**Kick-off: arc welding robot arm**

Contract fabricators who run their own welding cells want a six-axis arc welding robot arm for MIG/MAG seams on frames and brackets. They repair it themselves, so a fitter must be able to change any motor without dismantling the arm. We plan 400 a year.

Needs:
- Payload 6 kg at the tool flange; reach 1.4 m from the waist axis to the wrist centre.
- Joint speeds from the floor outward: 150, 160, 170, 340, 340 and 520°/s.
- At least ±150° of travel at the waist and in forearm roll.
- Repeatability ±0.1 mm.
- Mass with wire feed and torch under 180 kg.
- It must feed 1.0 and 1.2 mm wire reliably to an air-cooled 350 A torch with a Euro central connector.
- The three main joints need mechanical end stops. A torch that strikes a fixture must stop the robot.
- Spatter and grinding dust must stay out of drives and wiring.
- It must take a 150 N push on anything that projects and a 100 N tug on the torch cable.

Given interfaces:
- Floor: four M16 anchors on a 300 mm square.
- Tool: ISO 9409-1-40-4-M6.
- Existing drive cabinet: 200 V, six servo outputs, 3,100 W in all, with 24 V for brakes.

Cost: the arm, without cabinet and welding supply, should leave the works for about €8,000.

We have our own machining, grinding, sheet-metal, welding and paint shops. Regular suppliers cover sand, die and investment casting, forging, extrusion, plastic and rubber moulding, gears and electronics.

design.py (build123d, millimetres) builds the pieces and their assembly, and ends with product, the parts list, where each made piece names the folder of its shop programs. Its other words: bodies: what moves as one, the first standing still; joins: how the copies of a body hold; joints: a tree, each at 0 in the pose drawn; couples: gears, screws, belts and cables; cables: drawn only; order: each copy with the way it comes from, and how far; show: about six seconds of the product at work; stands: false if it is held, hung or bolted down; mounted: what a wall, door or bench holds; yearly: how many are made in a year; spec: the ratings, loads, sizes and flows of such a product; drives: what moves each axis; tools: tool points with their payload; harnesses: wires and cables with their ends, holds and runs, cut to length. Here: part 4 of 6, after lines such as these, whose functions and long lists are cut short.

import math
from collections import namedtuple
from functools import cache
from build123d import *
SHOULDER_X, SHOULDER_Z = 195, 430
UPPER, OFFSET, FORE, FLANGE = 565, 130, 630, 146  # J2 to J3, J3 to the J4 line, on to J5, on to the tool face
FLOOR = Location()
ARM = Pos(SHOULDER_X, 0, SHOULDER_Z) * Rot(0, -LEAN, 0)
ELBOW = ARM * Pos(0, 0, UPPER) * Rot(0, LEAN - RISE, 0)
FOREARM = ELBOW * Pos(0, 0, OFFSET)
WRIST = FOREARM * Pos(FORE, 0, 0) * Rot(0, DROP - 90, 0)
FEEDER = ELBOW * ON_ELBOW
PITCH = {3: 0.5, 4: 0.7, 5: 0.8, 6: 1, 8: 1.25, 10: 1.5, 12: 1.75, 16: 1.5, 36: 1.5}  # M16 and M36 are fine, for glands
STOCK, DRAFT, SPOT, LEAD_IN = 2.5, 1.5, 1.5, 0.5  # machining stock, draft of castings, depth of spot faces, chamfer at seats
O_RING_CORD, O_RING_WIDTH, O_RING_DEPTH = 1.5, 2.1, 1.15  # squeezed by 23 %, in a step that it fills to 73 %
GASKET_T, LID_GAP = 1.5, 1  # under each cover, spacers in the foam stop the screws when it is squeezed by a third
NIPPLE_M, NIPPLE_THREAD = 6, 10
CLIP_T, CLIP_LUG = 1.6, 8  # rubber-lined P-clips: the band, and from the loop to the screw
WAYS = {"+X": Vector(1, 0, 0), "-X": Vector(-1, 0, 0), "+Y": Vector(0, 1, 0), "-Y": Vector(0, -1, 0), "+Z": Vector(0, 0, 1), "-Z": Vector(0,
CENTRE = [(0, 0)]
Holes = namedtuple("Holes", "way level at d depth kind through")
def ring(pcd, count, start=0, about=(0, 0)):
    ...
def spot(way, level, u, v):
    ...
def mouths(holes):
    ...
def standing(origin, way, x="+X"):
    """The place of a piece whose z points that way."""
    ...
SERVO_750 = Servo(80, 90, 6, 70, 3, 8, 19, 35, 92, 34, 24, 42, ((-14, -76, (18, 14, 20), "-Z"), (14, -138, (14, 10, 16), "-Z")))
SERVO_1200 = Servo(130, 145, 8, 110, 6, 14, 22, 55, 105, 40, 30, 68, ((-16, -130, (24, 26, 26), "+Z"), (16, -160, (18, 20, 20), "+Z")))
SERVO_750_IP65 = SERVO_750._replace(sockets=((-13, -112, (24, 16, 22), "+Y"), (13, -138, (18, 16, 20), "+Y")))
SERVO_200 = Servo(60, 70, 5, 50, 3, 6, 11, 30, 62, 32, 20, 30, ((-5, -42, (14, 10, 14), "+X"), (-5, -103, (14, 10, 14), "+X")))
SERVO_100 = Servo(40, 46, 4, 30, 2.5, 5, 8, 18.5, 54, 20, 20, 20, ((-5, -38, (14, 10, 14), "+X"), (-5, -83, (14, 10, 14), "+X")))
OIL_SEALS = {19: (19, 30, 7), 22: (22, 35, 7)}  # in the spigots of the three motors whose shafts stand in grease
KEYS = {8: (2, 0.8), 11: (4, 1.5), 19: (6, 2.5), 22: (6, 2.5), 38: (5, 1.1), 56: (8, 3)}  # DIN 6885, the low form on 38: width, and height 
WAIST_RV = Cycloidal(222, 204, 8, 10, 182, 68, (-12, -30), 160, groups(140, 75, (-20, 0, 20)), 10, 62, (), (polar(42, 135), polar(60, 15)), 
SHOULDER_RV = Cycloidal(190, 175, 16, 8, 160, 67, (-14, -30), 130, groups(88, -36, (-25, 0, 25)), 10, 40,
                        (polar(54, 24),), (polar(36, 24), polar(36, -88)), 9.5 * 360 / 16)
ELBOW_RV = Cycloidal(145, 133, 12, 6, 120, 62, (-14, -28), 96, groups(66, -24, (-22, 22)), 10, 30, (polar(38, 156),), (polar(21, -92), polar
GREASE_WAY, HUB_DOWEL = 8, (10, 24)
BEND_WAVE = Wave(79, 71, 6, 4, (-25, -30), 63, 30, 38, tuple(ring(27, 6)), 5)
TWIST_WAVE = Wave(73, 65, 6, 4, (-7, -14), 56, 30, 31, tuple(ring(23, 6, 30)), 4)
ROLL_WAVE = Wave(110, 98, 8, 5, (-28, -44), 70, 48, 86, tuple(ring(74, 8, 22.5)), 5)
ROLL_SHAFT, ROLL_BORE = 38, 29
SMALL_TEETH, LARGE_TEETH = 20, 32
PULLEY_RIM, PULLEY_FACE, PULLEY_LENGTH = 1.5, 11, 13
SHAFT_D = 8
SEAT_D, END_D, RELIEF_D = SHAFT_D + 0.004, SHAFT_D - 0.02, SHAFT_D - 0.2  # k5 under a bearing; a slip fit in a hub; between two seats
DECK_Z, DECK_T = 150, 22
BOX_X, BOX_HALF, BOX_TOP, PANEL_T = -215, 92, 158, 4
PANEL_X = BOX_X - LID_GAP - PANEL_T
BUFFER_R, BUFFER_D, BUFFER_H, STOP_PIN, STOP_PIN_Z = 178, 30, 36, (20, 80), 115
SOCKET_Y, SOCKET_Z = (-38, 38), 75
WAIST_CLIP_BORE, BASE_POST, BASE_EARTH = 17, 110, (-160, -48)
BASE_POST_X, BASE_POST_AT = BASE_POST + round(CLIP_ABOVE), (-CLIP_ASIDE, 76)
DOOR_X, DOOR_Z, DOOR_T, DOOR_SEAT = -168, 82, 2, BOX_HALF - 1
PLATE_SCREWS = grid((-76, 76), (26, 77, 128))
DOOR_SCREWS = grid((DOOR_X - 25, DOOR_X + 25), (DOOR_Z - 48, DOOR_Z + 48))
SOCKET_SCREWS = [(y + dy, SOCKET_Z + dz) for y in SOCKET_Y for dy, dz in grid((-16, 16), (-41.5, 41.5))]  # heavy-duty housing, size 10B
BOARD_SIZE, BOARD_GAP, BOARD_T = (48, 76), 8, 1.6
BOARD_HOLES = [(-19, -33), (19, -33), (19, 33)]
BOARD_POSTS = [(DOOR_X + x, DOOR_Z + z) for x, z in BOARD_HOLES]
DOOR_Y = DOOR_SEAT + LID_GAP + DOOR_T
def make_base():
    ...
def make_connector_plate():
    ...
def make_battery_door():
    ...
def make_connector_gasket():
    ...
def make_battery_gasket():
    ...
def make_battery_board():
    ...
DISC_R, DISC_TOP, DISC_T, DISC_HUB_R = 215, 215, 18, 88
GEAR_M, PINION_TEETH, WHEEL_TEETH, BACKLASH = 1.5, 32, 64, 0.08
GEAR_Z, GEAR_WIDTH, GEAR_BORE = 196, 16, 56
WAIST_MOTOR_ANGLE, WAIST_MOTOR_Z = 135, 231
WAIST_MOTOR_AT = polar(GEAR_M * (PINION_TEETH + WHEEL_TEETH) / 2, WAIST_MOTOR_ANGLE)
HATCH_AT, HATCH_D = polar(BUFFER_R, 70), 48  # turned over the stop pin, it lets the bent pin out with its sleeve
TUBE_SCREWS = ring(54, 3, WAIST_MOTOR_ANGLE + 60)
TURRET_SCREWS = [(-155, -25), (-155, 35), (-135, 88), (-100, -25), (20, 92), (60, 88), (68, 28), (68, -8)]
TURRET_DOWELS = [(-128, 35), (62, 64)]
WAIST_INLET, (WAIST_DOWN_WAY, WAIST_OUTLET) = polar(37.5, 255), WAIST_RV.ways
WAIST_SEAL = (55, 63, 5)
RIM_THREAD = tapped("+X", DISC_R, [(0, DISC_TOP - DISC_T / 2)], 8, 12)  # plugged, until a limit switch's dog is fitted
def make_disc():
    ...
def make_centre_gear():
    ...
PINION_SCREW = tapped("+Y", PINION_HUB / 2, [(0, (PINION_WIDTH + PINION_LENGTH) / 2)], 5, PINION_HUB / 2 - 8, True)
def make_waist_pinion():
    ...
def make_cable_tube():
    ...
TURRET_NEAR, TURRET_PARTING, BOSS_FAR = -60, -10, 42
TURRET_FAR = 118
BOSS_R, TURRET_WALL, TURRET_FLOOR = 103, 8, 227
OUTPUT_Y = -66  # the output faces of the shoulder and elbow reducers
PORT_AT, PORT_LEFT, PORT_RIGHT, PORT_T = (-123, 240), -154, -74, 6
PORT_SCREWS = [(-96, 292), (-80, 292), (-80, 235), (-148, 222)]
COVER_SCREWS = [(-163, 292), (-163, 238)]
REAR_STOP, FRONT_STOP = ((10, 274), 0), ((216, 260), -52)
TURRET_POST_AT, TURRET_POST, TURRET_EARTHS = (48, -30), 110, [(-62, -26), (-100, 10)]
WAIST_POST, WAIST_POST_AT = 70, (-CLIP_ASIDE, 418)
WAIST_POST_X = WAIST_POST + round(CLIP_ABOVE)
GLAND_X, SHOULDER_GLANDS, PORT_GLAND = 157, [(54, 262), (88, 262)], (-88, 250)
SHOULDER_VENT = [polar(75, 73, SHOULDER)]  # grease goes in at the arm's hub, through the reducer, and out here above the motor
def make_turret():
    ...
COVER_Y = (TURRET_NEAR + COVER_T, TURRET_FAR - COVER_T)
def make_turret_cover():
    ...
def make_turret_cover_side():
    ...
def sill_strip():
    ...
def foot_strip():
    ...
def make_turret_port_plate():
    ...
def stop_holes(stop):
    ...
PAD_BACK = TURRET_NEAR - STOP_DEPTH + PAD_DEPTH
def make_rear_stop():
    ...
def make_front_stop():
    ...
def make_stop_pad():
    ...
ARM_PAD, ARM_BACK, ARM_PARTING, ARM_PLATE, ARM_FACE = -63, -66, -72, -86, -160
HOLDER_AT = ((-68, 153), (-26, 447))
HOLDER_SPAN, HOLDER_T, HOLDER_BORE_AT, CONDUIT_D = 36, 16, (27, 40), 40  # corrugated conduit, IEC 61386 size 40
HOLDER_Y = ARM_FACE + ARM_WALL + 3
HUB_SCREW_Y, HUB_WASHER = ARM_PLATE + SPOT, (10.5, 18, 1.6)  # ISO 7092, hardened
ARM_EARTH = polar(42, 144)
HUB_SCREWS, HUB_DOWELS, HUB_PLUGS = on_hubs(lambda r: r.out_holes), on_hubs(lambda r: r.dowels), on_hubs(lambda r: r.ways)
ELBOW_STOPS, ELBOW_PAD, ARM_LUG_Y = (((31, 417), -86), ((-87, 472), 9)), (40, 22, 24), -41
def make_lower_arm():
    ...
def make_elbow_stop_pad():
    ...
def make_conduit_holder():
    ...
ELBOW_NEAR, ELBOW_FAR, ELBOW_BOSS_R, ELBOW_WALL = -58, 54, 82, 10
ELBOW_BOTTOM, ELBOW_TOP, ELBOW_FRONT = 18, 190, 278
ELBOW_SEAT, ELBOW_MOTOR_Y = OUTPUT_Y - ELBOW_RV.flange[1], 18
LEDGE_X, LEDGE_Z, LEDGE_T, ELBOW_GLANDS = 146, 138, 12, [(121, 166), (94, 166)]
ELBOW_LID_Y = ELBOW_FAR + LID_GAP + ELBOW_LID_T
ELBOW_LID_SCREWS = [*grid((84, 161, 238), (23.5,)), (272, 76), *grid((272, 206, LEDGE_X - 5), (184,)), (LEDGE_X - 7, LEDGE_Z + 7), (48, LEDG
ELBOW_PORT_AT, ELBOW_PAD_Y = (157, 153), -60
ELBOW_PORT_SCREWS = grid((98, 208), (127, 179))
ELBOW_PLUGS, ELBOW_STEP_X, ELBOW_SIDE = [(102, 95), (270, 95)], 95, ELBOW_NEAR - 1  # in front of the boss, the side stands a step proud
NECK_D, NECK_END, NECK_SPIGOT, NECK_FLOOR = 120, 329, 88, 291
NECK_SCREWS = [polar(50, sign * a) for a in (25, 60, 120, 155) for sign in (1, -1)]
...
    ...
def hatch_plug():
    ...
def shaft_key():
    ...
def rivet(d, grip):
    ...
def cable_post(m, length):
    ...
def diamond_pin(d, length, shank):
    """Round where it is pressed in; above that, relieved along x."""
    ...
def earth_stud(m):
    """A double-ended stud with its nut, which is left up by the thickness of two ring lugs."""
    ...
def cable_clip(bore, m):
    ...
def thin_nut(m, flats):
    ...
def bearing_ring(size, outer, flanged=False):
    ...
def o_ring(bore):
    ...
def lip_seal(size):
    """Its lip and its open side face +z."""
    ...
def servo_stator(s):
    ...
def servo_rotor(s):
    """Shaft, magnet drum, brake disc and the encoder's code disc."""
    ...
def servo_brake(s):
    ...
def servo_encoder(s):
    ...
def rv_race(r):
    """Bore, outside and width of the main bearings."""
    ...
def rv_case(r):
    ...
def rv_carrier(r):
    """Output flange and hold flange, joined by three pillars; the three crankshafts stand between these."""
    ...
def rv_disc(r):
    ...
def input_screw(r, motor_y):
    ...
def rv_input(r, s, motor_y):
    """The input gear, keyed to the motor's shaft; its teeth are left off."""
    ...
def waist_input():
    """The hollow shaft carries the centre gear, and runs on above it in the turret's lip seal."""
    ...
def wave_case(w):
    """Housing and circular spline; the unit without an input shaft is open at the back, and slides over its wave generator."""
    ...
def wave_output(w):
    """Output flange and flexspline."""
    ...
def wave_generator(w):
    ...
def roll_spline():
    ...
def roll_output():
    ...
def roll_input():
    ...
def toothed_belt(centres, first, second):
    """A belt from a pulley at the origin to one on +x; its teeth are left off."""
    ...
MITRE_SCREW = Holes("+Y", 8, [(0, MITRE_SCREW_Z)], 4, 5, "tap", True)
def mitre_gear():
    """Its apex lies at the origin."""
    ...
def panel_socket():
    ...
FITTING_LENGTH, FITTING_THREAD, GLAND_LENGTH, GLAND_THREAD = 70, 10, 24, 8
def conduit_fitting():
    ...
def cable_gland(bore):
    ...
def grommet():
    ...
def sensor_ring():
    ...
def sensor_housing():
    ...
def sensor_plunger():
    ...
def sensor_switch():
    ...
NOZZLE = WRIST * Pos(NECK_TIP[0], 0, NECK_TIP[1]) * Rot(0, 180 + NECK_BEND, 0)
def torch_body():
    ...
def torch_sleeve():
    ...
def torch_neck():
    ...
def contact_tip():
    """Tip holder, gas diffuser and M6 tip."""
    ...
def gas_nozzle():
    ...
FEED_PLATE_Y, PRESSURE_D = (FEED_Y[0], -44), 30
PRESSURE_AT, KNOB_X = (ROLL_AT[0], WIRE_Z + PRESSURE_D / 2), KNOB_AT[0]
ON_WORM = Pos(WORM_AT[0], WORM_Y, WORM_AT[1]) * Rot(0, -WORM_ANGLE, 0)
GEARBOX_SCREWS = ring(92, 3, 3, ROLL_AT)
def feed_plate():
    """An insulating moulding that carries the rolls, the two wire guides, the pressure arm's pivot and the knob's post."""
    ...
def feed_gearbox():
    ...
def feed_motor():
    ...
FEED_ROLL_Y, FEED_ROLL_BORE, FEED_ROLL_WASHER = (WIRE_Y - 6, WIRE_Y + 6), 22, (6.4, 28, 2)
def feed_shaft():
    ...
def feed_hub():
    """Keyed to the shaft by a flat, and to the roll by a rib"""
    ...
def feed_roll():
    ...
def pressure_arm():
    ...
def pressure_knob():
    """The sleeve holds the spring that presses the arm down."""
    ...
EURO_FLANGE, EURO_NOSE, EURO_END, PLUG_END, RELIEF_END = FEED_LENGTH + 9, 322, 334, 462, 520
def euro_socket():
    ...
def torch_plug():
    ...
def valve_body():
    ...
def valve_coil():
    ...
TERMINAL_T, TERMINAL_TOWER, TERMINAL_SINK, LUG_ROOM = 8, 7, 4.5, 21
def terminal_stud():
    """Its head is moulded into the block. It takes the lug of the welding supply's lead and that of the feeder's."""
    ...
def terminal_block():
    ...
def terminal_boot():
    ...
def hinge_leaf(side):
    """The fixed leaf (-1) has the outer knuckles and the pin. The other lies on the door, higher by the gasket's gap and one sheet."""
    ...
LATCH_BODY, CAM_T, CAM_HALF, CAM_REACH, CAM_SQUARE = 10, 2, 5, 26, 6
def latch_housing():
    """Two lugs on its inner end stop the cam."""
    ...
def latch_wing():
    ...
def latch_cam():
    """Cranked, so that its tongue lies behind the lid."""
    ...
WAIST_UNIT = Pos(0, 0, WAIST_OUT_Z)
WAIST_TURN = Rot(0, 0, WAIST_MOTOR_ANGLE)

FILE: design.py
WAIST_MOTOR = Pos(*WAIST_MOTOR_AT, WAIST_MOTOR_Z) * Rot(0, 0, WAIST_MOTOR_ANGLE) * Rot(180, 0, 0)
WAIST_SHAFT = Pos(*WAIST_MOTOR_AT, WAIST_MOTOR_Z) * Rot(0, 0, WAIST_MOTOR_ANGLE + 180 / PINION_TEETH)
PINION = WAIST_SHAFT * Pos(0, 0, GEAR_Z - 1 - WAIST_MOTOR_Z)
SHOULDER_UNIT = standing((SHOULDER_X, OUTPUT_Y, SHOULDER_Z), "-Y")
SHOULDER_OUT = ARM * standing((0, OUTPUT_Y, 0), "-Y")
SHOULDER_MOTOR = standing((SHOULDER_X, BOSS_FAR, SHOULDER_Z), "-Y", "-X")
ELBOW_UNIT = ELBOW * standing((0, OUTPUT_Y, 0), "-Y")
SHOULDER_IN, ELBOW_IN = SHOULDER_UNIT * Rot(0, 0, 180), ELBOW_UNIT * Rot(0, 0, -45)
ELBOW_OUT = ARM * standing((0, OUTPUT_Y, UPPER), "-Y")

ELBOW_MOTOR = ELBOW * standing((0, ELBOW_MOTOR_Y, 0), "-Y") * Rot(0, 0, -45)
ROLL_UNIT = FOREARM * standing((ROLL_X, 0, 0), "-X", "+Y")
ROLL_MOTOR = ELBOW * standing((ROLL_MOTOR_X, 0, ROLL_MOTOR_Z), "+X", "+Y")
BEND_MOTOR = FOREARM * standing((BEND_MOTOR_X, -FORE_FLOOR, 0), "-Y", "-X")
TWIST_MOTOR = FOREARM * standing((TWIST_MOTOR_X, FORE_FLOOR, 0), "+Y", "-X")
WRIST_MOTORS = (BEND_MOTOR, TWIST_MOTOR)
BEND_UNIT = FOREARM * standing((FORE, BEND_OUT_Y, 0), "+Y")
BEND_OUT = WRIST * standing((0, BEND_OUT_Y, 0), "+Y")
CROSS = WRIST * standing((0, 0, 0), "+Y", "-Z")
TWIST = WRIST * standing((0, 0, 0), "-Z", "+Y") * Rot(0, 0, 180 / MITRE_TEETH)
TWIST_UNIT = WRIST * standing((0, 0, TWIST_OUT_Z), "-Z")
AT_WRIST = FOREARM * Pos(FORE, 0, 0)
TURN_OVER = Rot(180, 0, 0)
ROLL_PULLEY = ROLL_UNIT * Pos(0, 0, ROLL_X - ROLL_BELT_X - PULLEY_FACE - 1)
ROLL_MOTOR_PULLEY = ROLL_MOTOR * Pos(0, 0, SERVO_200.reach - PULLEY_LENGTH)
PULLEYS = [*[motor * Pos(0, 0, SERVO_100.reach - PULLEY_LENGTH) for motor in WRIST_MOTORS],
           BEND_UNIT * Pos(0, 0, -CROSS_END - BEND_OUT_Y), CROSS * Pos(0, 0, CROSS_END) * TURN_OVER]
SMALL_BEARINGS = [CROSS * Pos(0, 0, MITRE_BACK), CROSS * Pos(0, 0, PULLEY_Y) * TURN_OVER, TWIST * Pos(0, 0, MITRE_BACK), TWIST * Pos(0, 0, COLLAR_Z) * TURN_OVER]
BELT_Y = PULLEY_Y + 2
LIDS = [FOREARM * standing((0, side * FORE_SIDE, 0), way) for side, way in ((-1, "-Y"), (1, "+Y"))]
HOLDERS = [ARM * Pos(x, HOLDER_Y, z) for x, z in HOLDER_AT]
BOARD = standing((DOOR_X, DOOR_Y - BOARD_GAP, DOOR_Z), "-Y")
FITTINGS = [standing((PORT_AT[0], TURRET_NEAR, PORT_AT[1]), "-Y"), ELBOW * standing((ELBOW_PORT_AT[0], ELBOW_PAD_Y - PORT_T, ELBOW_PORT_AT[1]), "-Y")]
# The first gland of each pair takes the motor's cable, the second the encoder's.
TURRET_GLANDS = [standing((GLAND_X, *p), "+X", "+Y") for p in SHOULDER_GLANDS]
LEDGE_GLANDS = [ELBOW * standing((x, ELBOW_FAR, z), "+Y") for x, z in ELBOW_GLANDS]
MOTOR_GLANDS, ENCODER_GLANDS = zip(TURRET_GLANDS, LEDGE_GLANDS)
EARTH_GLAND, SUPPLY_GLAND = standing(spot("Y", TURRET_NEAR, *PORT_GLAND), "-Y"), ELBOW * Pos(*FEEDER_GLAND, ELBOW_TOP)
EARTH_STUDS = [Pos(*BASE_EARTH, DECK_Z - 16) * TURN_OVER, *[Pos(*p, TURRET_FLOOR - SPOT) for p in TURRET_EARTHS], ARM * standing(spot("Y", HUB_SCREW_Y, *ARM_EARTH), "-Y")]
SMALL_EARTH_STUDS = [ELBOW * standing(spot("Y", ELBOW_INSIDE, *ELBOW_EARTH), "+Y"), FOREARM * standing(spot("Y", -FORE_FLOOR, *FORE_EARTH), "-Y")]
BASE_POST_FOOT, WAIST_POST_FOOT = (standing(spot("X", x, *p), "-X", "+Z") for x, p in ((BASE_POST_X, BASE_POST_AT), (WAIST_POST_X, WAIST_POST_AT)))
ELBOW_POST_FOOT = ELBOW * standing(spot("Y", ELBOW_INSIDE, *ELBOW_POST_AT), "+Y")
WAIST_CLIPS, ROLL_CLIP = [BASE_POST_FOOT * Pos(0, 0, BASE_POST), WAIST_POST_FOOT * Pos(0, 0, WAIST_POST)], ELBOW_POST_FOOT * Pos(0, 0, ELBOW_POST)
ELBOW_CLIP = ELBOW * standing(spot("X", HARNESS_FACE, *ELBOW_CLIP_AT), "-X", "+Y")
LATCH = FEEDER * standing(spot("Y", FEED_DOOR_Y, *LATCH_AT), "+Y")
SHAFT_KEYS = [CROSS * Pos(0, 0, MITRE_KEY_Z), CROSS * Pos(0, 0, PULLEY_KEY_Z), TWIST * Pos(0, 0, MITRE_KEY_Z)]
LEAD_CLIP = FEEDER * standing(spot("X", TAIL_END, *SUPPLY_CLIP), "-X", "+Z")  # takes the pull of the welding supply's lead
ELBOW_PADS = [ARM * Pos(x, ARM_LUG_Y - 1 - ELBOW_PAD[1] / 2, z) * Rot(0, -turn, 0) * Pos(0, 0, -ELBOW_PAD[2]) for (x, z), turn in ELBOW_STOPS]
BUNGS = [FOREARM * standing((rear_wall(z + OFFSET) + 3, y, z), "+X", "+Y") for y, z in ROLL_FIXED_SCREWS]
DOWEL_LINE = Vector(1, 0).get_angle(Vector(TURRET_DOWELS[1]) - Vector(TURRET_DOWELS[0]))
HUB_PINS = [ARM * standing((x, OUTPUT_Y - HUB_DOWEL[1] / 2, z + level), "+Y") * Rot(0, 0, -math.degrees(math.atan2(z, x)))  # relieved towards the pilot
            for r, level in ((SHOULDER_RV, 0), (ELBOW_RV, UPPER)) for x, z in r.dowels]
INLET = FEEDER * standing((0, WIRE_Y, WIRE_Z), "-X", "+Y")
LINER_END = 91
SMALL_DOWELS = [Pos(*FLANGE_PIN[0], HUB_END - 5), Pos(*SENSOR_PIN[0], ADAPTER_END - 5), standing((TORCH_KEY_X, 0, TORCH_KEY_Z), "+X", "+Y")]


def on(frame, way, level, points):
    return [frame * mouth for mouth in mouths(Holes(way, level, points, 0, 0, "", False))]


def motor_screws(motor, s):
    return on(motor, "-Z", -s.flange, ring(s.pcd, 4, 45))


def grub(frame, hole, shaft_r, length):
    """A set screw whose tip bears on the shaft."""
    return on(frame, hole.way, math.copysign(shaft_r + length, hole.level), hole.at)


def key_top(d):
    return d / 2 + KEYS[d][1]


RIVETS = on(FEEDER, "+Y", FEED_DOOR_Y - LID_GAP, LID_RIVETS) + on(FEEDER, "+Y", FEED_DOOR_Y + SIDE_T, DOOR_RIVETS)
DOOR_SPACERS = on(FLOOR, "+Y", DOOR_SEAT, DOOR_SCREWS) + on(ELBOW, "+Y", ELBOW_FAR, ELBOW_LID_SCREWS)
CAP_SCREW, BUTTON, GRUB = "ISO4762", "ISO7380", "ISO4026"
SCREWS = {  # standard, thread, length, places
    "Waist case screw": (CAP_SCREW, 10, 35, on(WAIST_UNIT, "+Z", WAIST_RV.flange[0], ring(WAIST_RV.pcd, WAIST_RV.count, 22.5))),
    "Waist clip screw": (CAP_SCREW, 6, 10, [clip * Pos(0, 0, CLIP_T) for clip in WAIST_CLIPS]),
    "Connector plate screw": (CAP_SCREW, 5, 12, on(FLOOR, "-X", PANEL_X, PLATE_SCREWS)),
    "Socket screw": (CAP_SCREW, 4, 8, on(FLOOR, "-X", PANEL_X - 4, SOCKET_SCREWS)),
    "Door screw": (BUTTON, 4, 10, on(FLOOR, "+Y", DOOR_Y, DOOR_SCREWS)),
    "Board screw": (BUTTON, 3, 6, on(BOARD, "+Z", BOARD_T, BOARD_HOLES)),
    "Disc screw": (CAP_SCREW, 10, 35, on(FLOOR, "+Z", DISC_TOP - 15, WAIST_RV.out_holes)),
    "Rim plug": (GRUB, 8, 8, on(FLOOR, "+X", DISC_R - 0.5, RIM_THREAD.at)),
    "Turret screw": (CAP_SCREW, 10, 25, on(FLOOR, "+Z", TURRET_FLOOR - SPOT, TURRET_SCREWS)),
    "Tube screw": (CAP_SCREW, 4, 12, on(FLOOR, "+Z", WAIST_MOTOR_Z + 4, TUBE_SCREWS)),
    "Waist grease plug": (GRUB, 8, 10, [Pos(*WAIST_INLET, WAIST_MOTOR_Z), Pos(*WAIST_OUTLET, TURRET_FLOOR)]),
    "Pinion set screw": (GRUB, 5, 6, grub(PINION, PINION_SCREW, SERVO_750.shaft / 2, 6)),
    "Waist motor screw": (CAP_SCREW, 6, 20, motor_screws(WAIST_MOTOR, SERVO_750)),
    "Shoulder case screw": (CAP_SCREW, 8, 30, on(SHOULDER_UNIT, "+Z", SHOULDER_RV.flange[0], ring(SHOULDER_RV.pcd, SHOULDER_RV.count))),
    "Input gear set screw": (GRUB, 5, 5, grub(SHOULDER_IN, input_screw(SHOULDER_RV, BOSS_FAR), SERVO_1200.shaft / 2, 5)
                             + grub(ELBOW_IN, input_screw(ELBOW_RV, ELBOW_MOTOR_Y), SERVO_750_IP65.shaft / 2, 5)),
    "Shoulder motor screw": (CAP_SCREW, 8, 30, motor_screws(SHOULDER_MOTOR, SERVO_1200)),
    "Stop screw": (CAP_SCREW, 8, 50, [m for stop in (REAR_STOP, FRONT_STOP) for m in mouths(stop_holes(stop))]),
    "Turret port screw": (BUTTON, 4, 12, on(FLOOR, "-Y", TURRET_NEAR, PORT_SCREWS)),
    "Turret cover screw": (BUTTON, 4, 8, on(FLOOR, "-Y", TURRET_NEAR, COVER_SCREWS) + on(FLOOR, "+Y", TURRET_FAR, COVER_SCREWS)),
    "Hub screw": (CAP_SCREW, 10, 35, on(ARM, "-Y", HUB_SCREW_Y - HUB_WASHER[2], HUB_SCREWS)),
    "Hub grease plug": (GRUB, 6, 8, on(ARM, "-Y", ARM_PLATE, HUB_PLUGS)),
    "Vent plug": (GRUB, NIPPLE_M, 8, on(FLOOR, "+Y", BOSS_FAR, SHOULDER_VENT) + on(ELBOW, "+Y", ELBOW_MOTOR_Y, ELBOW_VENT)),
    "Holder screw": (CAP_SCREW, 8, 70, on(ARM, "-Y", ARM_FACE, HOLDER_AT)),
    "Holder locating screw": (BUTTON, 4, 20, on(ARM, "-Y", ARM_FACE, [(x + HOLDER_SPAN, z) for x, z in HOLDER_AT])),
    "Elbow case screw": (CAP_SCREW, 6, 25, on(ELBOW_UNIT, "+Z", ELBOW_RV.flange[0], ring(ELBOW_RV.pcd, ELBOW_RV.count, 15))),
    "Elbow motor screw": (CAP_SCREW, 6, 20, motor_screws(ELBOW_MOTOR, SERVO_750_IP65)),
    "Elbow blanking plug": (GRUB, 5, 5, on(ELBOW, "-Y", ELBOW_SIDE, ELBOW_PLUGS)),
    "Elbow port screw": (BUTTON, 4, 12, on(ELBOW, "-Y", ELBOW_PAD_Y - PORT_T, ELBOW_PORT_SCREWS)),
    "Elbow cover screw": (BUTTON, 4, 10, on(ELBOW, "+Y", ELBOW_LID_Y, ELBOW_LID_SCREWS)),
    "Harness bracket screw": (CAP_SCREW, 4, 10, on(ELBOW, "+Y", ELBOW_INSIDE + PLATE_T, HARNESS_SCREWS)),
    "Elbow clip screw": (CAP_SCREW, 5, 8, [ELBOW_CLIP * Pos(0, 0, CLIP_T)]),
    "Roll clip screw": (CAP_SCREW, 5, 10, [ROLL_CLIP * Pos(0, 0, CLIP_T)]),
    "Neck screw": (CAP_SCREW, 6, 25, on(FOREARM, "+X", NECK_FLOOR, NECK_SCREWS)),
    "Roll case screw": (CAP_SCREW, 5, 20, on(FOREARM, "-X", NECK_REAR, ROLL_FIXED_SCREWS)),
    "Roll output screw": (CAP_SCREW, 5, 25, on(ROLL_UNIT, "+Z", ROLL_WAVE.flange[0], ROLL_OUT_SCREWS)),
    "Roll pulley set screw": (GRUB, 4, 8, grub(ROLL_PULLEY, LARGE_PULLEY_SCREW, key_top(ROLL_SHAFT), 8)),
    "Mount screw": (CAP_SCREW, 4, 10, on(ELBOW, "+Y", MOUNT_Y + PLATE_T, MOUNT_SCREWS)),
    "Roll motor screw": (CAP_SCREW, 5, 10, motor_screws(ROLL_MOTOR, SERVO_200)),
    "Wrist motor screw": (CAP_SCREW, 4, 10, [m for motor in WRIST_MOTORS for m in motor_screws(motor, SERVO_100)]),
    "Pulley set screw": (GRUB, 3, 6, [m for pulley in PULLEYS for m in grub(pulley, SMALL_PULLEY_SCREW, key_top(SHAFT_D), 6)]
                         + grub(ROLL_MOTOR_PULLEY, SMALL_PULLEY_SCREW, key_top(SERVO_200.shaft), 6)),
    "Motor plate screw": (CAP_SCREW, 4, 12, [m for x, way, side in ((BEND_MOTOR_X, "-Y", -1), (TWIST_MOTOR_X, "+Y", 1))
                                             for m in on(FOREARM * Pos(x, 0, 0), way, side * (FORE_FLOOR + PLATE_T), MOTOR_SLOTS)]),
    "Bend case screw": (CAP_SCREW, 4, 10, on(BEND_UNIT, "-Z", BEND_WAVE.flange[1], ring(BEND_WAVE.pcd, BEND_WAVE.count))),
    "Bend output screw": (CAP_SCREW, 5, 12, on(BEND_OUT, "+Z", BEND_WALL, BEND_WAVE.out_holes)),
    "Trunnion screw": (CAP_SCREW, 4, 10, on(AT_WRIST, "+Y", TRUNNION_END, TRUNNION_SCREWS)),
    "Mitre set screw": (GRUB, 4, 4, [m for gear in (CROSS, TWIST) for m in grub(gear, MITRE_SCREW, END_D / 2, 4)]),
    "Wrist grease plug": (GRUB, NIPPLE_M, 8, [WRIST * mouth * Pos(0, 0, -0.5) for way in WRIST_WAYS for mouth in mouths(way)]),
    "Bevel sleeve screw": (CAP_SCREW, 4, 12, on(WRIST, "-Z", CARTRIDGE_END, CARTRIDGE_SCREWS)),
    "Generator screw": (BUTTON, 4, 10, on(TWIST, "+Z", GENERATOR_Z + GENERATOR_HUB + GENERATOR_WASHER[2], CENTRE)),
    "Twist case screw": (CAP_SCREW, 4, 16, on(TWIST_UNIT, "+Z", TWIST_WAVE.flange[0], ring(TWIST_WAVE.pcd, TWIST_WAVE.count))),
    "Seal cap screw": (CAP_SCREW, 4, 16, on(WRIST, "-Z", WRIST_END - CAP_T, CAP_SCREWS)),
    "Flange hub screw": (CAP_SCREW, 4, 16, on(TWIST_UNIT, "+Z", HUB_WEB, TWIST_WAVE.out_holes)),
    "Flange screw": (CAP_SCREW, 4, 16, on(WRIST, "-Z", HUB_END - FLANGE_WEB, FLANGE_SCREWS)),
    "Forearm cover screw": (CAP_SCREW, 3, 10, [m for lid in LIDS for m in on(lid, "+Z", LID_GAP + LID_FLANGE, LID_SCREWS)]),
    "Adapter screw": (CAP_SCREW, 6, 20, on(WRIST, "-Z", ADAPTER_END + 9, TOOL_SCREWS)),
    "Sensor screw": (CAP_SCREW, 4, 80, on(WRIST, "-Z", SENSOR_END, SENSOR_SCREWS)),
    "Bracket screw": (BUTTON, 8, 35, on(WRIST, "-Z", STEM_END - BRACKET_T, CENTRE)),
    "Clamp screw": (CAP_SCREW, 5, 20, on(WRIST, "+X", TORCH_X + 10.5, CLAMP_SCREWS)),
    "Saddle screw": (CAP_SCREW, 6, 12, on(ELBOW, "+Z", ELBOW_TOP + SADDLE_T, SADDLE_SCREWS)),
    "Bar screw": (BUTTON, 6, 16, on(ELBOW, "-Y", SADDLE_Y[0], SADDLE_BOLTS) + on(ELBOW, "+Y", SADDLE_Y[1], SADDLE_BOLTS)),
    "Frame screw": (CAP_SCREW, 6, 16, on(FEEDER, "+Z", FEED_T, FRAME_SCREWS)),
    "Feed drive screw": (CAP_SCREW, 6, 12, on(FEEDER, "-Z", 0, DRIVE_SCREWS)),
    "Gearbox screw": (CAP_SCREW, 5, 16, on(FEEDER, "-Y", FEED_PLATE_Y[0] - 7, GEARBOX_SCREWS)),
    "Feed roll screw": (BUTTON, 6, 12, on(FEEDER, "+Y", FEED_ROLL_Y[1] + FEED_ROLL_WASHER[2], [ROLL_AT])),
    "Side plate screw": (BUTTON, 4, 6, on(FEEDER, "-Y", FEED_Y[0] - SIDE_T, SIDE_SCREWS)),
    "Lid screw": (BUTTON, 4, 6, on(FEEDER, "+Y", FEED_Y[1] + SIDE_T, SIDE_SCREWS)),
    "Latch screw": (BUTTON, 4, 8, on(LATCH, "-Z", -LATCH_BODY - CAM_T, CENTRE)),
    "Euro socket screw": (CAP_SCREW, 4, 14, on(FEEDER, "+X", EURO_FLANGE, EURO_SCREWS)),
    "Tail screw": (CAP_SCREW, 4, 10, on(FEEDER, "-X", -TAIL_T, TAIL_SCREWS)),
    "Terminal screw": (CAP_SCREW, 4, 8, on(FEEDER, "-Y", TAIL_Y - TERMINAL_T + TERMINAL_SINK, TERMINAL_SCREWS)),
    "Valve screw": (BUTTON, 4, 10, on(FEEDER, "-X", TAIL_END, VALVE_SCREWS)),
    "Lead clip screw": (CAP_SCREW, 5, 8, [LEAD_CLIP * Pos(0, 0, CLIP_T)]),
}


def screws(name):
    return [place * screw(*SCREWS[name][:3]) for place in SCREWS[name][3]]


def case_o_ring(unit, r):
    return unit * Pos(0, 0, r.flange[1] - O_RING_DEPTH / 2) * o_ring(r.body)


def motor_o_ring(motor, s):
    return motor * Pos(0, 0, O_RING_DEPTH / 2) * o_ring(s.pilot)


def oil_seal(motor, s):
    size = OIL_SEALS[s.shaft]
    return motor * Pos(0, 0, s.spigot - size[2]) * lip_seal(size)


def rv_bearings(unit, r):
    return [unit * Pos(0, 0, z) * bush(*rv_race(r)) for z in (-21, 3 - r.length)]


def rv_discs(output, r):
    return [output * Pos(0, 0, z) * rv_disc(r) for z in (17 - r.length, -2.5 - r.length / 2)]


if __name__ == "__main__":
    stop_pad, holder, pulley, motor_plate = make_stop_pad(), make_conduit_holder(), make_pulley(), make_motor_plate()
    gasket, forearm_cover, bar = make_cover_gasket(), make_forearm_cover(), make_insulating_bar()
    cover_side, elbow_pad = make_turret_cover_side(), make_elbow_stop_pad()
    assembly = Compound(children=[
        FLOOR * make_base(),  # Base-1
        FLOOR * make_connector_plate(),  # Connector plate-1
        FLOOR * make_connector_gasket(),  # Connector gasket-1
        *[place * spacer(5) for place in on(FLOOR, "-X", BOX_X, PLATE_SCREWS)],  # Connector spacer
        FLOOR * make_battery_door(),  # Battery door-1
        FLOOR * make_battery_gasket(),  # Battery gasket-1
        *[place * spacer(4) for place in DOOR_SPACERS],  # Door spacer
        BOARD * make_battery_board(),  # Battery board-1
        *[standing((x, DOOR_Y, z), "-Y") * bush(3, 4.2, BOARD_GAP) for x, z in BOARD_POSTS],  # Board standoff
        *[standing((PANEL_X, y, SOCKET_Z), "-X", "+Z") * panel_socket() for y in SOCKET_Y],  # Base socket
        Pos(-BUFFER_R, 0, STOP_PIN_Z) * stop_pin(),  # Waist stop pin-1
        Pos(-BUFFER_R, 0, BOX_TOP - SPOT) * bush(STOP_PIN[0] - 0.5, BUFFER_D, BUFFER_H),  # Waist buffer-1
        BASE_POST_FOOT * cable_post(6, BASE_POST),  # Base cable post-1
        WAIST_POST_FOOT * cable_post(6, WAIST_POST),  # Waist cable post-1
        *[place * cable_clip(WAIST_CLIP_BORE, 6) for place in WAIST_CLIPS],  # Waist cable clip
        *[place * earth_stud(6) for place in EARTH_STUDS],  # Earth stud
        *[place * earth_stud(4) for place in SMALL_EARTH_STUDS],  # Small earth stud
        WAIST_UNIT * rv_case(WAIST_RV),  # Waist reducer case-1
        WAIST_UNIT * rv_carrier(WAIST_RV),  # Waist reducer carrier-1
        *rv_bearings(WAIST_UNIT, WAIST_RV),  # Waist main bearing
        *rv_discs(WAIST_UNIT, WAIST_RV),  # Waist cycloid disc
        WAIST_UNIT * WAIST_TURN * waist_input(),  # Waist reducer input-1
        FLOOR * make_disc(),  # Disc-1
        Pos(*HATCH_AT, DISC_TOP) * hatch_plug(),  # Hatch plug-1
        Pos(0, 0, GEAR_Z) * WAIST_TURN * make_centre_gear(),  # Centre gear-1
        Pos(*TURRET_DOWELS[0], DISC_TOP - 9) * bush(0, 8, 20),  # Turret dowel-1
        Pos(*TURRET_DOWELS[1], DISC_TOP - 9) * Rot(0, 0, DOWEL_LINE) * diamond_pin(8, 20, 9),  # Turret diamond pin-1
        FLOOR * make_turret(),  # Turret-1
        Pos(0, 0, DISC_TOP + WAIST_SEAL[2]) * TURN_OVER * lip_seal(WAIST_SEAL),  # Waist lip seal-1
        motor_o_ring(WAIST_MOTOR, SERVO_750),  # Waist motor O-ring-1
        Pos(0, 0, WAIST_MOTOR_Z) * make_cable_tube(),  # Cable tube-1
        Pos(*TURRET_POST_AT, TURRET_FLOOR - SPOT) * cable_post(6, TURRET_POST),  # Turret cable post-1
        WAIST_MOTOR * servo_stator(SERVO_750),  # Waist motor stator-1
        WAIST_SHAFT * TURN_OVER * servo_rotor(SERVO_750),  # Waist motor rotor-1
        WAIST_MOTOR * servo_brake(SERVO_750),  # Waist motor brake-1
        WAIST_MOTOR * servo_encoder(SERVO_750),  # Waist motor encoder-1
        oil_seal(WAIST_MOTOR, SERVO_750),  # Waist motor oil seal-1
        PINION * make_waist_pinion(),  # Waist pinion-1
        case_o_ring(SHOULDER_UNIT, SHOULDER_RV),  # Shoulder case O-ring-1
        motor_o_ring(SHOULDER_MOTOR, SERVO_1200),  # Shoulder motor O-ring-1
        SHOULDER_UNIT * rv_case(SHOULDER_RV),  # Shoulder reducer case-1
        SHOULDER_OUT * rv_carrier(SHOULDER_RV),  # Shoulder reducer carrier-1
        *rv_bearings(SHOULDER_UNIT, SHOULDER_RV),  # Shoulder main bearing
        *rv_discs(SHOULDER_OUT, SHOULDER_RV),  # Shoulder cycloid disc
        SHOULDER_IN * rv_input(SHOULDER_RV, SERVO_1200, BOSS_FAR),  # Shoulder input gear-1
        SHOULDER_MOTOR * servo_stator(SERVO_1200),  # Shoulder motor stator-1
        SHOULDER_MOTOR * servo_rotor(SERVO_1200),  # Shoulder motor rotor-1
        SHOULDER_MOTOR * servo_brake(SERVO_1200),  # Shoulder motor brake-1
        SHOULDER_MOTOR * servo_encoder(SERVO_1200),  # Shoulder motor encoder-1
        oil_seal(SHOULDER_MOTOR, SERVO_1200),  # Shoulder motor oil seal-1
        FLOOR * make_rear_stop(),  # Rear stop-1
        FLOOR * make_front_stop(),  # Front stop-1
        *[standing((x, PAD_BACK, z), "-Y") * Rot(0, 0, turn) * stop_pad for (x, z), turn in (REAR_STOP, FRONT_STOP)],  # Stop pad
        FLOOR * make_turret_port_plate(),  # Turret port plate-1
        FLOOR * make_turret_cover(),  # Turret cover-1

        *[Pos(0, y, 0) * cover_side for y in (0, TURRET_FAR - COVER_Y[0])],  # Turret cover side
        FLOOR * sill_strip(),  # Sill strip-1
        FLOOR * foot_strip(),  # Foot strip-1
        *[place * conduit_fitting() for place in FITTINGS],  # Conduit fitting
        *[place * cable_gland(9) for place in MOTOR_GLANDS],  # Motor gland
        *[place * cable_gland(6.5) for place in ENCODER_GLANDS],  # Encoder gland
        *[place * cable_gland(5) for place in (EARTH_GLAND, SUPPLY_GLAND)],  # Small gland
        ARM * make_lower_arm(),  # Lower arm-1
        *[place * holder for place in HOLDERS],  # Conduit holder
        *[place * bush(*HUB_WASHER) for place in on(ARM, "-Y", HUB_SCREW_Y, HUB_SCREWS)],  # Hub washer
        *[place * diamond_pin(*HUB_DOWEL, HUB_DOWEL[1] / 2) for place in HUB_PINS],  # Hub diamond pin
        *[place * elbow_pad for place in ELBOW_PADS],  # Elbow stop pad
        ELBOW * make_elbow_housing(),  # Elbow housing-1
        case_o_ring(ELBOW_UNIT, ELBOW_RV),  # Elbow case O-ring-1
        motor_o_ring(ELBOW_MOTOR, SERVO_750_IP65),  # Elbow motor O-ring-1
        ELBOW_UNIT * rv_case(ELBOW_RV),  # Elbow reducer case-1
        ELBOW_OUT * rv_carrier(ELBOW_RV),  # Elbow reducer carrier-1
        *rv_bearings(ELBOW_UNIT, ELBOW_RV),  # Elbow main bearing
        *rv_discs(ELBOW_OUT, ELBOW_RV),  # Elbow cycloid disc
        ELBOW_IN * rv_input(ELBOW_RV, SERVO_750_IP65, ELBOW_MOTOR_Y),  # Elbow input gear-1
        ELBOW_MOTOR * servo_stator(SERVO_750_IP65),  # Elbow motor stator-1
        ELBOW_MOTOR * servo_rotor(SERVO_750_IP65),  # Elbow motor rotor-1
        ELBOW_MOTOR * servo_brake(SERVO_750_IP65),  # Elbow motor brake-1
        ELBOW_MOTOR * servo_encoder(SERVO_750_IP65),  # Elbow motor encoder-1
        oil_seal(ELBOW_MOTOR, SERVO_750_IP65),  # Elbow motor oil seal-1
        *[place * bush(0, ACCESS_D + 0.3, BUNG_LENGTH) for place in BUNGS],  # Access bung
        ELBOW * make_elbow_cover(),  # Elbow cover-1
        ELBOW * make_elbow_gasket(),  # Elbow gasket-1
        ELBOW * make_harness_bracket(),  # Harness bracket-1
        ELBOW_CLIP * cable_clip(ELBOW_CLIP_BORE, 5),  # Elbow cable clip-1
        ELBOW * make_elbow_port_plate(),  # Elbow port plate-1
        ELBOW_POST_FOOT * cable_post(5, ELBOW_POST),  # Elbow cable post-1
        ROLL_CLIP * cable_clip(ROLL_CLIP_BORE, 5),  # Roll cable clip-1
        FOREARM * make_roll_neck(),  # Roll neck-1
        ROLL_UNIT * roll_spline(),  # Roll circular spline-1
        ROLL_UNIT * Pos(0, 0, -37) * bush(74.1, ROLL_WAVE.out, 8),  # Roll crossed roller bearing-1
        ROLL_UNIT * roll_output(),  # Roll flexspline-1
        ROLL_UNIT * roll_input(),  # Roll wave generator-1
        ROLL_PULLEY * make_roll_pulley(),  # Roll pulley-1
        ELBOW * make_roll_motor_mount(),  # Roll motor mount-1
        ROLL_MOTOR * servo_stator(SERVO_200),  # Roll motor stator-1
        ROLL_MOTOR * servo_rotor(SERVO_200),  # Roll motor rotor-1
        ROLL_MOTOR * servo_brake(SERVO_200),  # Roll motor brake-1
        ROLL_MOTOR * servo_encoder(SERVO_200),  # Roll motor encoder-1
        ROLL_MOTOR_PULLEY * make_roll_motor_pulley(),  # Roll motor pulley-1
        *[motor * servo_stator(SERVO_100) for motor in WRIST_MOTORS],  # Wrist motor stator
        *[motor * servo_rotor(SERVO_100) for motor in WRIST_MOTORS],  # Wrist motor rotor
        *[motor * servo_brake(SERVO_100) for motor in WRIST_MOTORS],  # Wrist motor brake
        *[motor * servo_encoder(SERVO_100) for motor in WRIST_MOTORS],  # Wrist motor encoder
        *[place * pulley for place in PULLEYS],  # Pulley
        ELBOW * standing((ROLL_BELT_X + 0.5, 0, ROLL_MOTOR_Z), "+X", "+Z") * toothed_belt(ROLL_CENTRES, SMALL_TEETH, LARGE_TEETH),  # Roll belt-1
        FOREARM * standing((BEND_MOTOR_X, -BELT_Y, 0), "-Y") * toothed_belt(FORE - BEND_MOTOR_X, SMALL_TEETH, SMALL_TEETH),  # Bend belt-1
        FOREARM * standing((TWIST_MOTOR_X, BELT_Y, 0), "+Y") * toothed_belt(FORE - TWIST_MOTOR_X, SMALL_TEETH, SMALL_TEETH),  # Twist belt-1
        FOREARM * make_forearm(),  # Forearm-1
        FOREARM * make_cable_sleeve(),  # Cable sleeve-1
        *[motor * Rot(0, 0, 180) * motor_plate for motor in WRIST_MOTORS],  # Motor plate
        *[place * gasket for place in LIDS],  # Cover gasket
        *[place * Pos(*p) * spacer(3) for place in LIDS for p in LID_SCREWS],  # Cover spacer
        *[place * Pos(0, 0, LID_GAP) * forearm_cover for place in LIDS],  # Forearm cover
        BEND_UNIT * wave_case(BEND_WAVE),  # Bend circular spline-1
        BEND_UNIT * Pos(0, 0, -12) * bush(BEND_WAVE.body - 19.9, BEND_WAVE.body - 7, 8),  # Bend crossed roller bearing-1
        BEND_OUT * wave_output(BEND_WAVE),  # Bend flexspline-1
        BEND_UNIT * wave_generator(BEND_WAVE),  # Bend wave generator-1
        WRIST * make_wrist_body(),  # Wrist body-1
        AT_WRIST * make_trunnion(),  # Trunnion-1
        CROSS * Pos(0, 0, SUPPORT_Y) * bearing_ring(SUPPORT, False),  # Support bearing inner ring-1
        CROSS * Pos(0, 0, SUPPORT_Y) * bearing_ring(SUPPORT, True),  # Support bearing outer ring-1
        *[place * bearing_ring(SMALL_BEARING, False) for place in SMALL_BEARINGS],  # Shaft bearing inner ring
        *[place * bearing_ring(SMALL_BEARING, True, True) for place in SMALL_BEARINGS],  # Shaft bearing outer ring
        CROSS * make_cross_shaft(),  # Cross shaft-1
        TWIST * make_twist_shaft(),  # Twist shaft-1
        *[place * mitre_gear() for place in (CROSS, TWIST)],  # Mitre gear
        *[place * shaft_key() for place in SHAFT_KEYS],  # Shaft key
        WRIST * make_bevel_sleeve(),  # Bevel sleeve-1
        TWIST_UNIT * wave_case(TWIST_WAVE),  # Twist circular spline-1
        TWIST_UNIT * Pos(0, 0, -12) * bush(TWIST_WAVE.body - 19.9, TWIST_WAVE.body - 7, 8),  # Twist crossed roller bearing-1
        TWIST_UNIT * wave_output(TWIST_WAVE),  # Twist flexspline-1
        TWIST * Pos(0, 0, -TWIST_OUT_Z) * wave_generator(TWIST_WAVE),  # Twist wave generator-1
        TWIST * Pos(0, 0, GENERATOR_Z + GENERATOR_HUB) * bush(*GENERATOR_WASHER),  # Generator washer-1
        WRIST * make_seal_cap(),  # Seal cap-1
        WRIST * Pos(0, 0, WRIST_END - SEAL[2]) * lip_seal(SEAL),  # Flange lip seal-1
        WRIST * make_flange_hub(),  # Flange hub-1
        WRIST * make_tool_flange(),  # Tool flange-1
        WRIST * Pos(*TOOL_PIN[0], -FLANGE - 5.5) * bush(0, 6, 12),  # Flange dowel-1
        *[WRIST * place * bush(0, 4, 10) for place in SMALL_DOWELS],  # Small dowel
        WRIST * make_sensor_adapter(),  # Sensor adapter-1
        WRIST * sensor_ring(),  # Shock sensor base-1
        WRIST * sensor_housing(),  # Shock sensor housing-1
        WRIST * sensor_plunger(),  # Shock sensor plunger-1
        WRIST * Pos(0, 0, SENSOR_END + 10) * bush(22, 30, SENSOR_RING - SENSOR_END - 10),  # Shock sensor spring pack-1
        WRIST * sensor_switch(),  # Shock sensor switch-1
        WRIST * make_torch_bracket(),  # Torch bracket-1
        WRIST * make_clamp_cap(),  # Clamp cap-1
        WRIST * torch_body(),  # Torch body-1
        WRIST * torch_sleeve(),  # Torch sleeve-1
        WRIST * torch_neck(),  # Torch neck-1
        NOZZLE * contact_tip(),  # Contact tip-1
        NOZZLE * gas_nozzle(),  # Gas nozzle-1
        ELBOW * make_feeder_bracket(),  # Feeder bracket-1
        *[FEEDER * Pos(x, 0, 0) * bar for x in BAR_X],  # Insulating bar
        FEEDER * make_feeder_frame(),  # Feeder frame-1
        FEEDER * make_feeder_side_plate(),  # Feeder side plate-1
        FEEDER * make_feeder_lid(),  # Feeder lid-1
        FEEDER * make_feeder_door(),  # Feeder door-1
        FEEDER * make_feeder_gasket(),  # Feeder gasket-1
        FEEDER * hinge_leaf(-1),  # Hinge fixed leaf-1
        FEEDER * hinge_leaf(1),  # Hinge moving leaf-1
        *[place * rivet(RIVET_D, 2 * SIDE_T) for place in RIVETS],  # Hinge rivet
        LATCH * latch_housing(),  # Latch housing-1
        LATCH * latch_wing(),  # Latch wing-1
        LATCH * Pos(0, 0, -SIDE_T) * TURN_OVER * thin_nut(LATCH_M, 19),  # Latch nut-1
        LATCH * latch_cam(),  # Latch cam-1
        FEEDER * make_feeder_tail(),  # Feeder tail-1
        FEEDER * grommet(),  # Feeder grommet-1
        INLET * make_wire_inlet(),  # Wire inlet-1
        INLET * Pos(0, 0, -FEED_T - 2) * bush(10.5, 20, 2),  # Inlet washer-1
        INLET * Pos(0, 0, -FEED_T - 7) * thin_nut(10, 16),  # Inlet nut-1
        INLET * Pos(0, 0, -LINER_END) * bush(2, LINER_D, LINER_END + INLET_OUTSIDE[-1][1]),  # Inlet liner-1
        FEEDER * feed_plate(),  # Feed plate-1
        FEEDER * feed_gearbox(),  # Feed gearbox-1
        FEEDER * ON_WORM * feed_motor(),  # Feed motor-1
        FEEDER * feed_shaft(),  # Feed shaft-1
        FEEDER * feed_hub(),  # Feed roll hub-1
        FEEDER * feed_roll(),  # Feed roll-1
        FEEDER * standing(spot("Y", FEED_ROLL_Y[1], *ROLL_AT), "+Y") * bush(*FEED_ROLL_WASHER),  # Feed roll washer-1
        FEEDER * pressure_arm(),  # Pressure arm-1
        FEEDER * standing((PRESSURE_AT[0], WIRE_Y - 5, PRESSURE_AT[1]), "+Y") * bush(10.1, PRESSURE_D, 10),  # Pressure roll-1
        FEEDER * pressure_knob(),  # Pressure knob-1
        FEEDER * euro_socket(),  # Euro socket-1
        FEEDER * torch_plug(),  # Torch plug-1
        FEEDER * valve_body(),  # Gas valve body-1
        FEEDER * valve_coil(),  # Gas valve coil-1
        FEEDER * terminal_block(),  # Terminal block-1
        FEEDER * terminal_stud(),  # Terminal stud-1
        FEEDER * terminal_boot(),  # Terminal boot-1
        LEAD_CLIP * cable_clip(13, 5),  # Lead clip-1
        *screws("Waist case screw"),  # Waist case screw
        *screws("Waist clip screw"),  # Waist clip screw
        *screws("Connector plate screw"),  # Connector plate screw
        *screws("Socket screw"),  # Socket screw
        *screws("Door screw"),  # Door screw
        *screws("Board screw"),  # Board screw
        *screws("Disc screw"),  # Disc screw
        *screws("Rim plug"),  # Rim plug
        *screws("Turret screw"),  # Turret screw
        *screws("Tube screw"),  # Tube screw
        *screws("Waist grease plug"),  # Waist grease plug
        *screws("Pinion set screw"),  # Pinion set screw
        *screws("Waist motor screw"),  # Waist motor screw
        *screws("Shoulder case screw"),  # Shoulder case screw
        *screws("Input gear set screw"),  # Input gear set screw
        *screws("Shoulder motor screw"),  # Shoulder motor screw
        *screws("Stop screw"),  # Stop screw
        *screws("Turret port screw"),  # Turret port screw
        *screws("Turret cover screw"),  # Turret cover screw
        *screws("Hub screw"),  # Hub screw
        *screws("Hub grease plug"),  # Hub grease plug
        *screws("Vent plug"),  # Vent plug
        *screws("Holder screw"),  # Holder screw
        *screws("Holder locating screw"),  # Holder locating screw
        *screws("Elbow case screw"),  # Elbow case screw
        *screws("Elbow motor screw"),  # Elbow motor screw
        *screws("Elbow blanking plug"),  # Elbow blanking plug
        *screws("Elbow port screw"),  # Elbow port screw
        *screws("Elbow cover screw"),  # Elbow cover screw
        *screws("Harness bracket screw"),  # Harness bracket screw
        *screws("Elbow clip screw"),  # Elbow clip screw
        *screws("Roll clip screw"),  # Roll clip screw
        *screws("Neck screw"),  # Neck screw
        *screws("Roll case screw"),  # Roll case screw
        *screws("Roll output screw"),  # Roll output screw
        *screws("Roll pulley set screw"),  # Roll pulley set screw
        *screws("Mount screw"),  # Mount screw
        *screws("Roll motor screw"),  # Roll motor screw
        *screws("Wrist motor screw"),  # Wrist motor screw
        *screws("Pulley set screw"),  # Pulley set screw
        *screws("Motor plate screw"),  # Motor plate screw
        *screws("Bend case screw"),  # Bend case screw
        *screws("Bend output screw"),  # Bend output screw
        *screws("Trunnion screw"),  # Trunnion screw
        *screws("Mitre set screw"),  # Mitre set screw
        *screws("Wrist grease plug"),  # Wrist grease plug
        *screws("Bevel sleeve screw"),  # Bevel sleeve screw
        *screws("Generator screw"),  # Generator screw
        *screws("Twist case screw"),  # Twist case screw
        *screws("Seal cap screw"),  # Seal cap screw
        *screws("Flange hub screw"),  # Flange hub screw
        *screws("Flange screw"),  # Flange screw
        *screws("Forearm cover screw"),  # Forearm cover screw
        *screws("Adapter screw"),  # Adapter screw
        *screws("Sensor screw"),  # Sensor screw
        *screws("Bracket screw"),  # Bracket screw
        *screws("Clamp screw"),  # Clamp screw
        *screws("Saddle screw"),  # Saddle screw
        *screws("Bar screw"),  # Bar screw
        *screws("Frame screw"),  # Frame screw
        *screws("Feed drive screw"),  # Feed drive screw
        *screws("Gearbox screw"),  # Gearbox screw
        *screws("Feed roll screw"),  # Feed roll screw
        *screws("Side plate screw"),  # Side plate screw
        *screws("Lid screw"),  # Lid screw
        *screws("Latch screw"),  # Latch screw
        *screws("Euro socket screw"),  # Euro socket screw
        *screws("Tail screw"),  # Tail screw
        *screws("Terminal screw"),  # Terminal screw
        *screws("Valve screw"),  # Valve screw
        *screws("Lead clip screw"),  # Lead clip screw
    ])

# ---------------------------------------------------------------- pieces
WHITE, BLACK, STEEL, ALLOY = "#e2e3df paint", "black paint", "steel", "aluminium"


def made(name, material, finish, **more):
    return {name: {"folder": name.lower().replace(" ", "_"), "material": material, "finish": finish, **more}}


def unit(title, *parts):
    """The parts of one bought unit: (name, finish, grams) and its threads, if it has any."""
    return {name: {"bought": title, "finish": finish, "grams": grams, **({"threads": more[0]} if more else {})} for name, finish, grams, *more in parts}


def threads(way, level, points, m, depth, male=False, pitch=None):
    return [{"male": male, "d": m, "pitch": pitch or PITCH[m], "from": list(spot(way, level, *p)), "to": list(spot(way, level, *p) - WAYS[way] * depth)} for p in points]


def servo(joint, title, *grams):
    parts = zip(("stator", "rotor", "brake", "encoder", "oil seal"), (BLACK, STEEL, BLACK, "black plastic", "black rubber"), grams)
    return unit(title, *((f"{joint} motor {part}", finish, g) for part, finish, g in parts))


def cycloidal(joint, title, r, gear, motor_y, *grams):
    hub = [threads(*input_screw(r, motor_y)[:4], 6)] if motor_y else []
    return unit(title, (f"{joint} reducer case", STEEL, grams[0]), (f"{joint} reducer carrier", STEEL, grams[1], threads("+Z", 0, r.out_holes, r.out_m, 19)),
                (f"{joint} main bearing", STEEL, grams[2]), (f"{joint} cycloid disc", STEEL, grams[3]), (gear, STEEL, grams[4], *hub))


def strain_wave(joint, title, w, *grams):
    holes = threads("+Z", 0, w.out_holes, w.out_m, 11 if w is ROLL_WAVE else 10)
    spline, flex = ([holes], []) if w is ROLL_WAVE else ([], [holes])
    return unit(title, (f"{joint} circular spline", STEEL, grams[0], *spline), (f"{joint} flexspline", STEEL, grams[1], *flex),
                (f"{joint} crossed roller bearing", STEEL, grams[2]), (f"{joint} wave generator", STEEL, grams[3]))


# The foundry solution-treats the A356 castings (540 C, 8 h, quenched) and ages them (155 C, 4 h) to T6, before they are machined.
A356, BAR_ALLOY, SHEET_STEEL, PLATE_STEEL, SHEET_ALLOY = "aluminium A356", "aluminium 6061-T6", "steel DC01", "mild steel S235", "aluminium 5052-H32"
GLAND_THREADS = threads("+Z", 0, CENTRE, 16, GLAND_THREAD, True)
PIECES = {
    **made("Base", "cast iron", WHITE),
    **made("Connector plate", PLATE_STEEL, "zinc steel"),
    **made("Battery door", SHEET_STEEL, WHITE),
    **made("Battery board", "FR4", "green plastic"),
    **made("Disc", "cast iron", "#c9ced2 paint"),
    **made("Centre gear", "case-hardening steel 16MnCr5", STEEL),
    **made("Waist pinion", "case-hardening steel 16MnCr5", STEEL),
    **made("Cable tube", "acetal (POM)", "black plastic"),
    **made("Turret", "ductile iron", WHITE),
    **made("Turret cover", SHEET_ALLOY, WHITE),
    **made("Turret cover side", SHEET_ALLOY, WHITE),
    **made("Turret port plate", BAR_ALLOY, WHITE),
    **made("Rear stop", BAR_ALLOY, WHITE),
    **made("Front stop", BAR_ALLOY, WHITE),
    **made("Stop pad", "rubber NBR", "#e3d9a8 rubber"),
    **made("Lower arm", A356, WHITE),
    **made("Conduit holder", "acetal (POM)", "black plastic"),
    **made("Elbow stop pad", "rubber NBR", "black rubber"),
    **made("Elbow housing", A356, WHITE),
    **made("Elbow cover", SHEET_ALLOY, WHITE),
    **made("Elbow port plate", BAR_ALLOY, WHITE),
    **made("Roll neck", BAR_ALLOY, WHITE),
    **made("Roll motor mount", PLATE_STEEL, "zinc steel"),
    **made("Roll pulley", BAR_ALLOY, ALLOY),
    **made("Roll motor pulley", BAR_ALLOY, ALLOY),
    **made("Pulley", BAR_ALLOY, ALLOY),
    **made("Forearm", A356, WHITE),
    **made("Forearm cover", A356, WHITE),
    **made("Cover gasket", "foam", "grey rubber"),  # closed-cell neoprene
    **made("Motor plate", PLATE_STEEL, "zinc steel"),
    **made("Cable sleeve", "acetal (POM)", "white plastic"),
    **made("Wrist body", A356, WHITE),
    **made("Trunnion", "steel C45", "blackened steel"),
    **made("Bevel sleeve", "steel C45", "blackened steel"),
    **made("Cross shaft", "alloy steel 42CrMo4", STEEL),
    **made("Twist shaft", "alloy steel 42CrMo4", STEEL),
    **made("Seal cap", BAR_ALLOY, ALLOY),
    **made("Flange hub", "alloy steel 42CrMo4", STEEL),
    **made("Tool flange", "alloy steel 42CrMo4", STEEL),
    **made("Sensor adapter", BAR_ALLOY, ALLOY),
    **made("Torch bracket", BAR_ALLOY, ALLOY),
    **made("Clamp cap", BAR_ALLOY, ALLOY),
    **made("Feeder bracket", SHEET_STEEL, "#8c8a88 paint"),
    **made("Insulating bar", "phenolic laminate", "black plastic"),
    **made("Feeder frame", PLATE_STEEL, BLACK),
    **made("Feeder side plate", SHEET_STEEL, WHITE),
    **made("Feeder lid", SHEET_ALLOY, WHITE),
    **made("Feeder tail", PLATE_STEEL, "#8c8a88 paint"),
    **made("Wire inlet", "brass C360", "brass", threads=threads("+Z", 0, CENTRE, 10, 14, True)),
    **made("Feeder door", SHEET_ALLOY, WHITE),
    **made("Harness bracket", PLATE_STEEL, "zinc steel"),
    **made("Elbow gasket", "foam", "grey rubber"),
    **made("Connector gasket", "foam", "grey rubber"),
    **made("Battery gasket", "foam", "grey rubber"),
    **made("Feeder gasket", "foam", "grey rubber"),
    **servo("Waist", "AC servo motor 750 W 200 V, 2.4 N m, 3000 rpm, 24 V brake 3.2 N m, 17-bit absolute encoder, keyed shaft with oil seal", 1650, 650, 650, 150, 6),
    **servo("Shoulder", "AC servo motor 1200 W 200 V, 5.7 N m, 2000 rpm (3300 at most), 24 V brake 12 N m, 17-bit absolute encoder, keyed shaft with oil seal", 4200, 1700, 1700, 300, 8),
    **servo("Elbow", "AC servo motor 750 W 200 V, 2.4 N m, 3000 rpm, 24 V brake 3.2 N m, 17-bit absolute encoder, keyed shaft with oil seal, IP65 sockets", 1650, 650, 690, 170, 6),
    **servo("Roll", "AC servo motor 200 W 200 V, 0.64 N m, 3000 rpm (6000 at most), 24 V brake 1.27 N m, 17-bit absolute encoder, keyed shaft", 620, 190, 400, 70),
    **servo("Wrist", "AC servo motor for robot wrists, 100 W 200 V, 0.32 N m, 3000 rpm (6000 at most), 24 V brake 0.35 N m, 17-bit absolute encoder, "
            "94 long, short keyed shaft 8x18.5", 320, 90, 180, 50),
    **cycloidal("Waist", "hollow-shaft cycloidal reducer 59:1, 490 N m, with main bearings and seals", WAIST_RV, "Waist reducer input", None, 4100, 5300, 400, 1400, 900),
    **cycloidal("Shoulder", "two-stage cycloidal reducer 121:1, 600 N m, with main bearings and seal", SHOULDER_RV, "Shoulder input gear", BOSS_FAR, 2900, 3900, 350, 1050, 350),
    **cycloidal("Elbow", "two-stage cycloidal reducer 105:1, 170 N m, with main bearings and seal", ELBOW_RV, "Elbow input gear", ELBOW_MOTOR_Y, 1550, 1800, 250, 450, 150),
    **strain_wave("Roll", "hollow strain wave reducer size 25, 50:1, with keyed input and crossed roller bearing", ROLL_WAVE, 550, 560, 100, 400),
    **strain_wave("Bend", "strain wave reducer size 17, 80:1, with keyed input shaft and crossed roller bearing", BEND_WAVE, 340, 130, 60, 90),
    **strain_wave("Twist", "strain wave reducer size 14, 50:1, 7 N m, with crossed roller bearing", TWIST_WAVE, 320, 110, 50, 55),
    **unit("toothed belt HTD 255-5M-9", ("Roll belt", "black rubber", 10)),
    **unit("toothed belt HTD 450-5M-9", ("Bend belt", "black rubber", 16)),
    **unit("toothed belt HTD 550-5M-9", ("Twist belt", "black rubber", 20)),
    **unit("hardened mitre gear, module 1, 20 teeth, bore 8 with keyway", ("Mitre gear", STEEL, 17, threads(*MITRE_SCREW[:4], 4))),
    **unit(f"parallel key DIN 6885 A 2x2x{KEY_LENGTH}", ("Shaft key", STEEL, 0.25)),
    **unit("ball bearing 6806-2RS", ("Support bearing inner ring", STEEL, 10), ("Support bearing outer ring", STEEL, 16)),
    **unit("flanged ball bearing F698-2RS C3", ("Shaft bearing inner ring", STEEL, 2.5), ("Shaft bearing outer ring", STEEL, 6)),
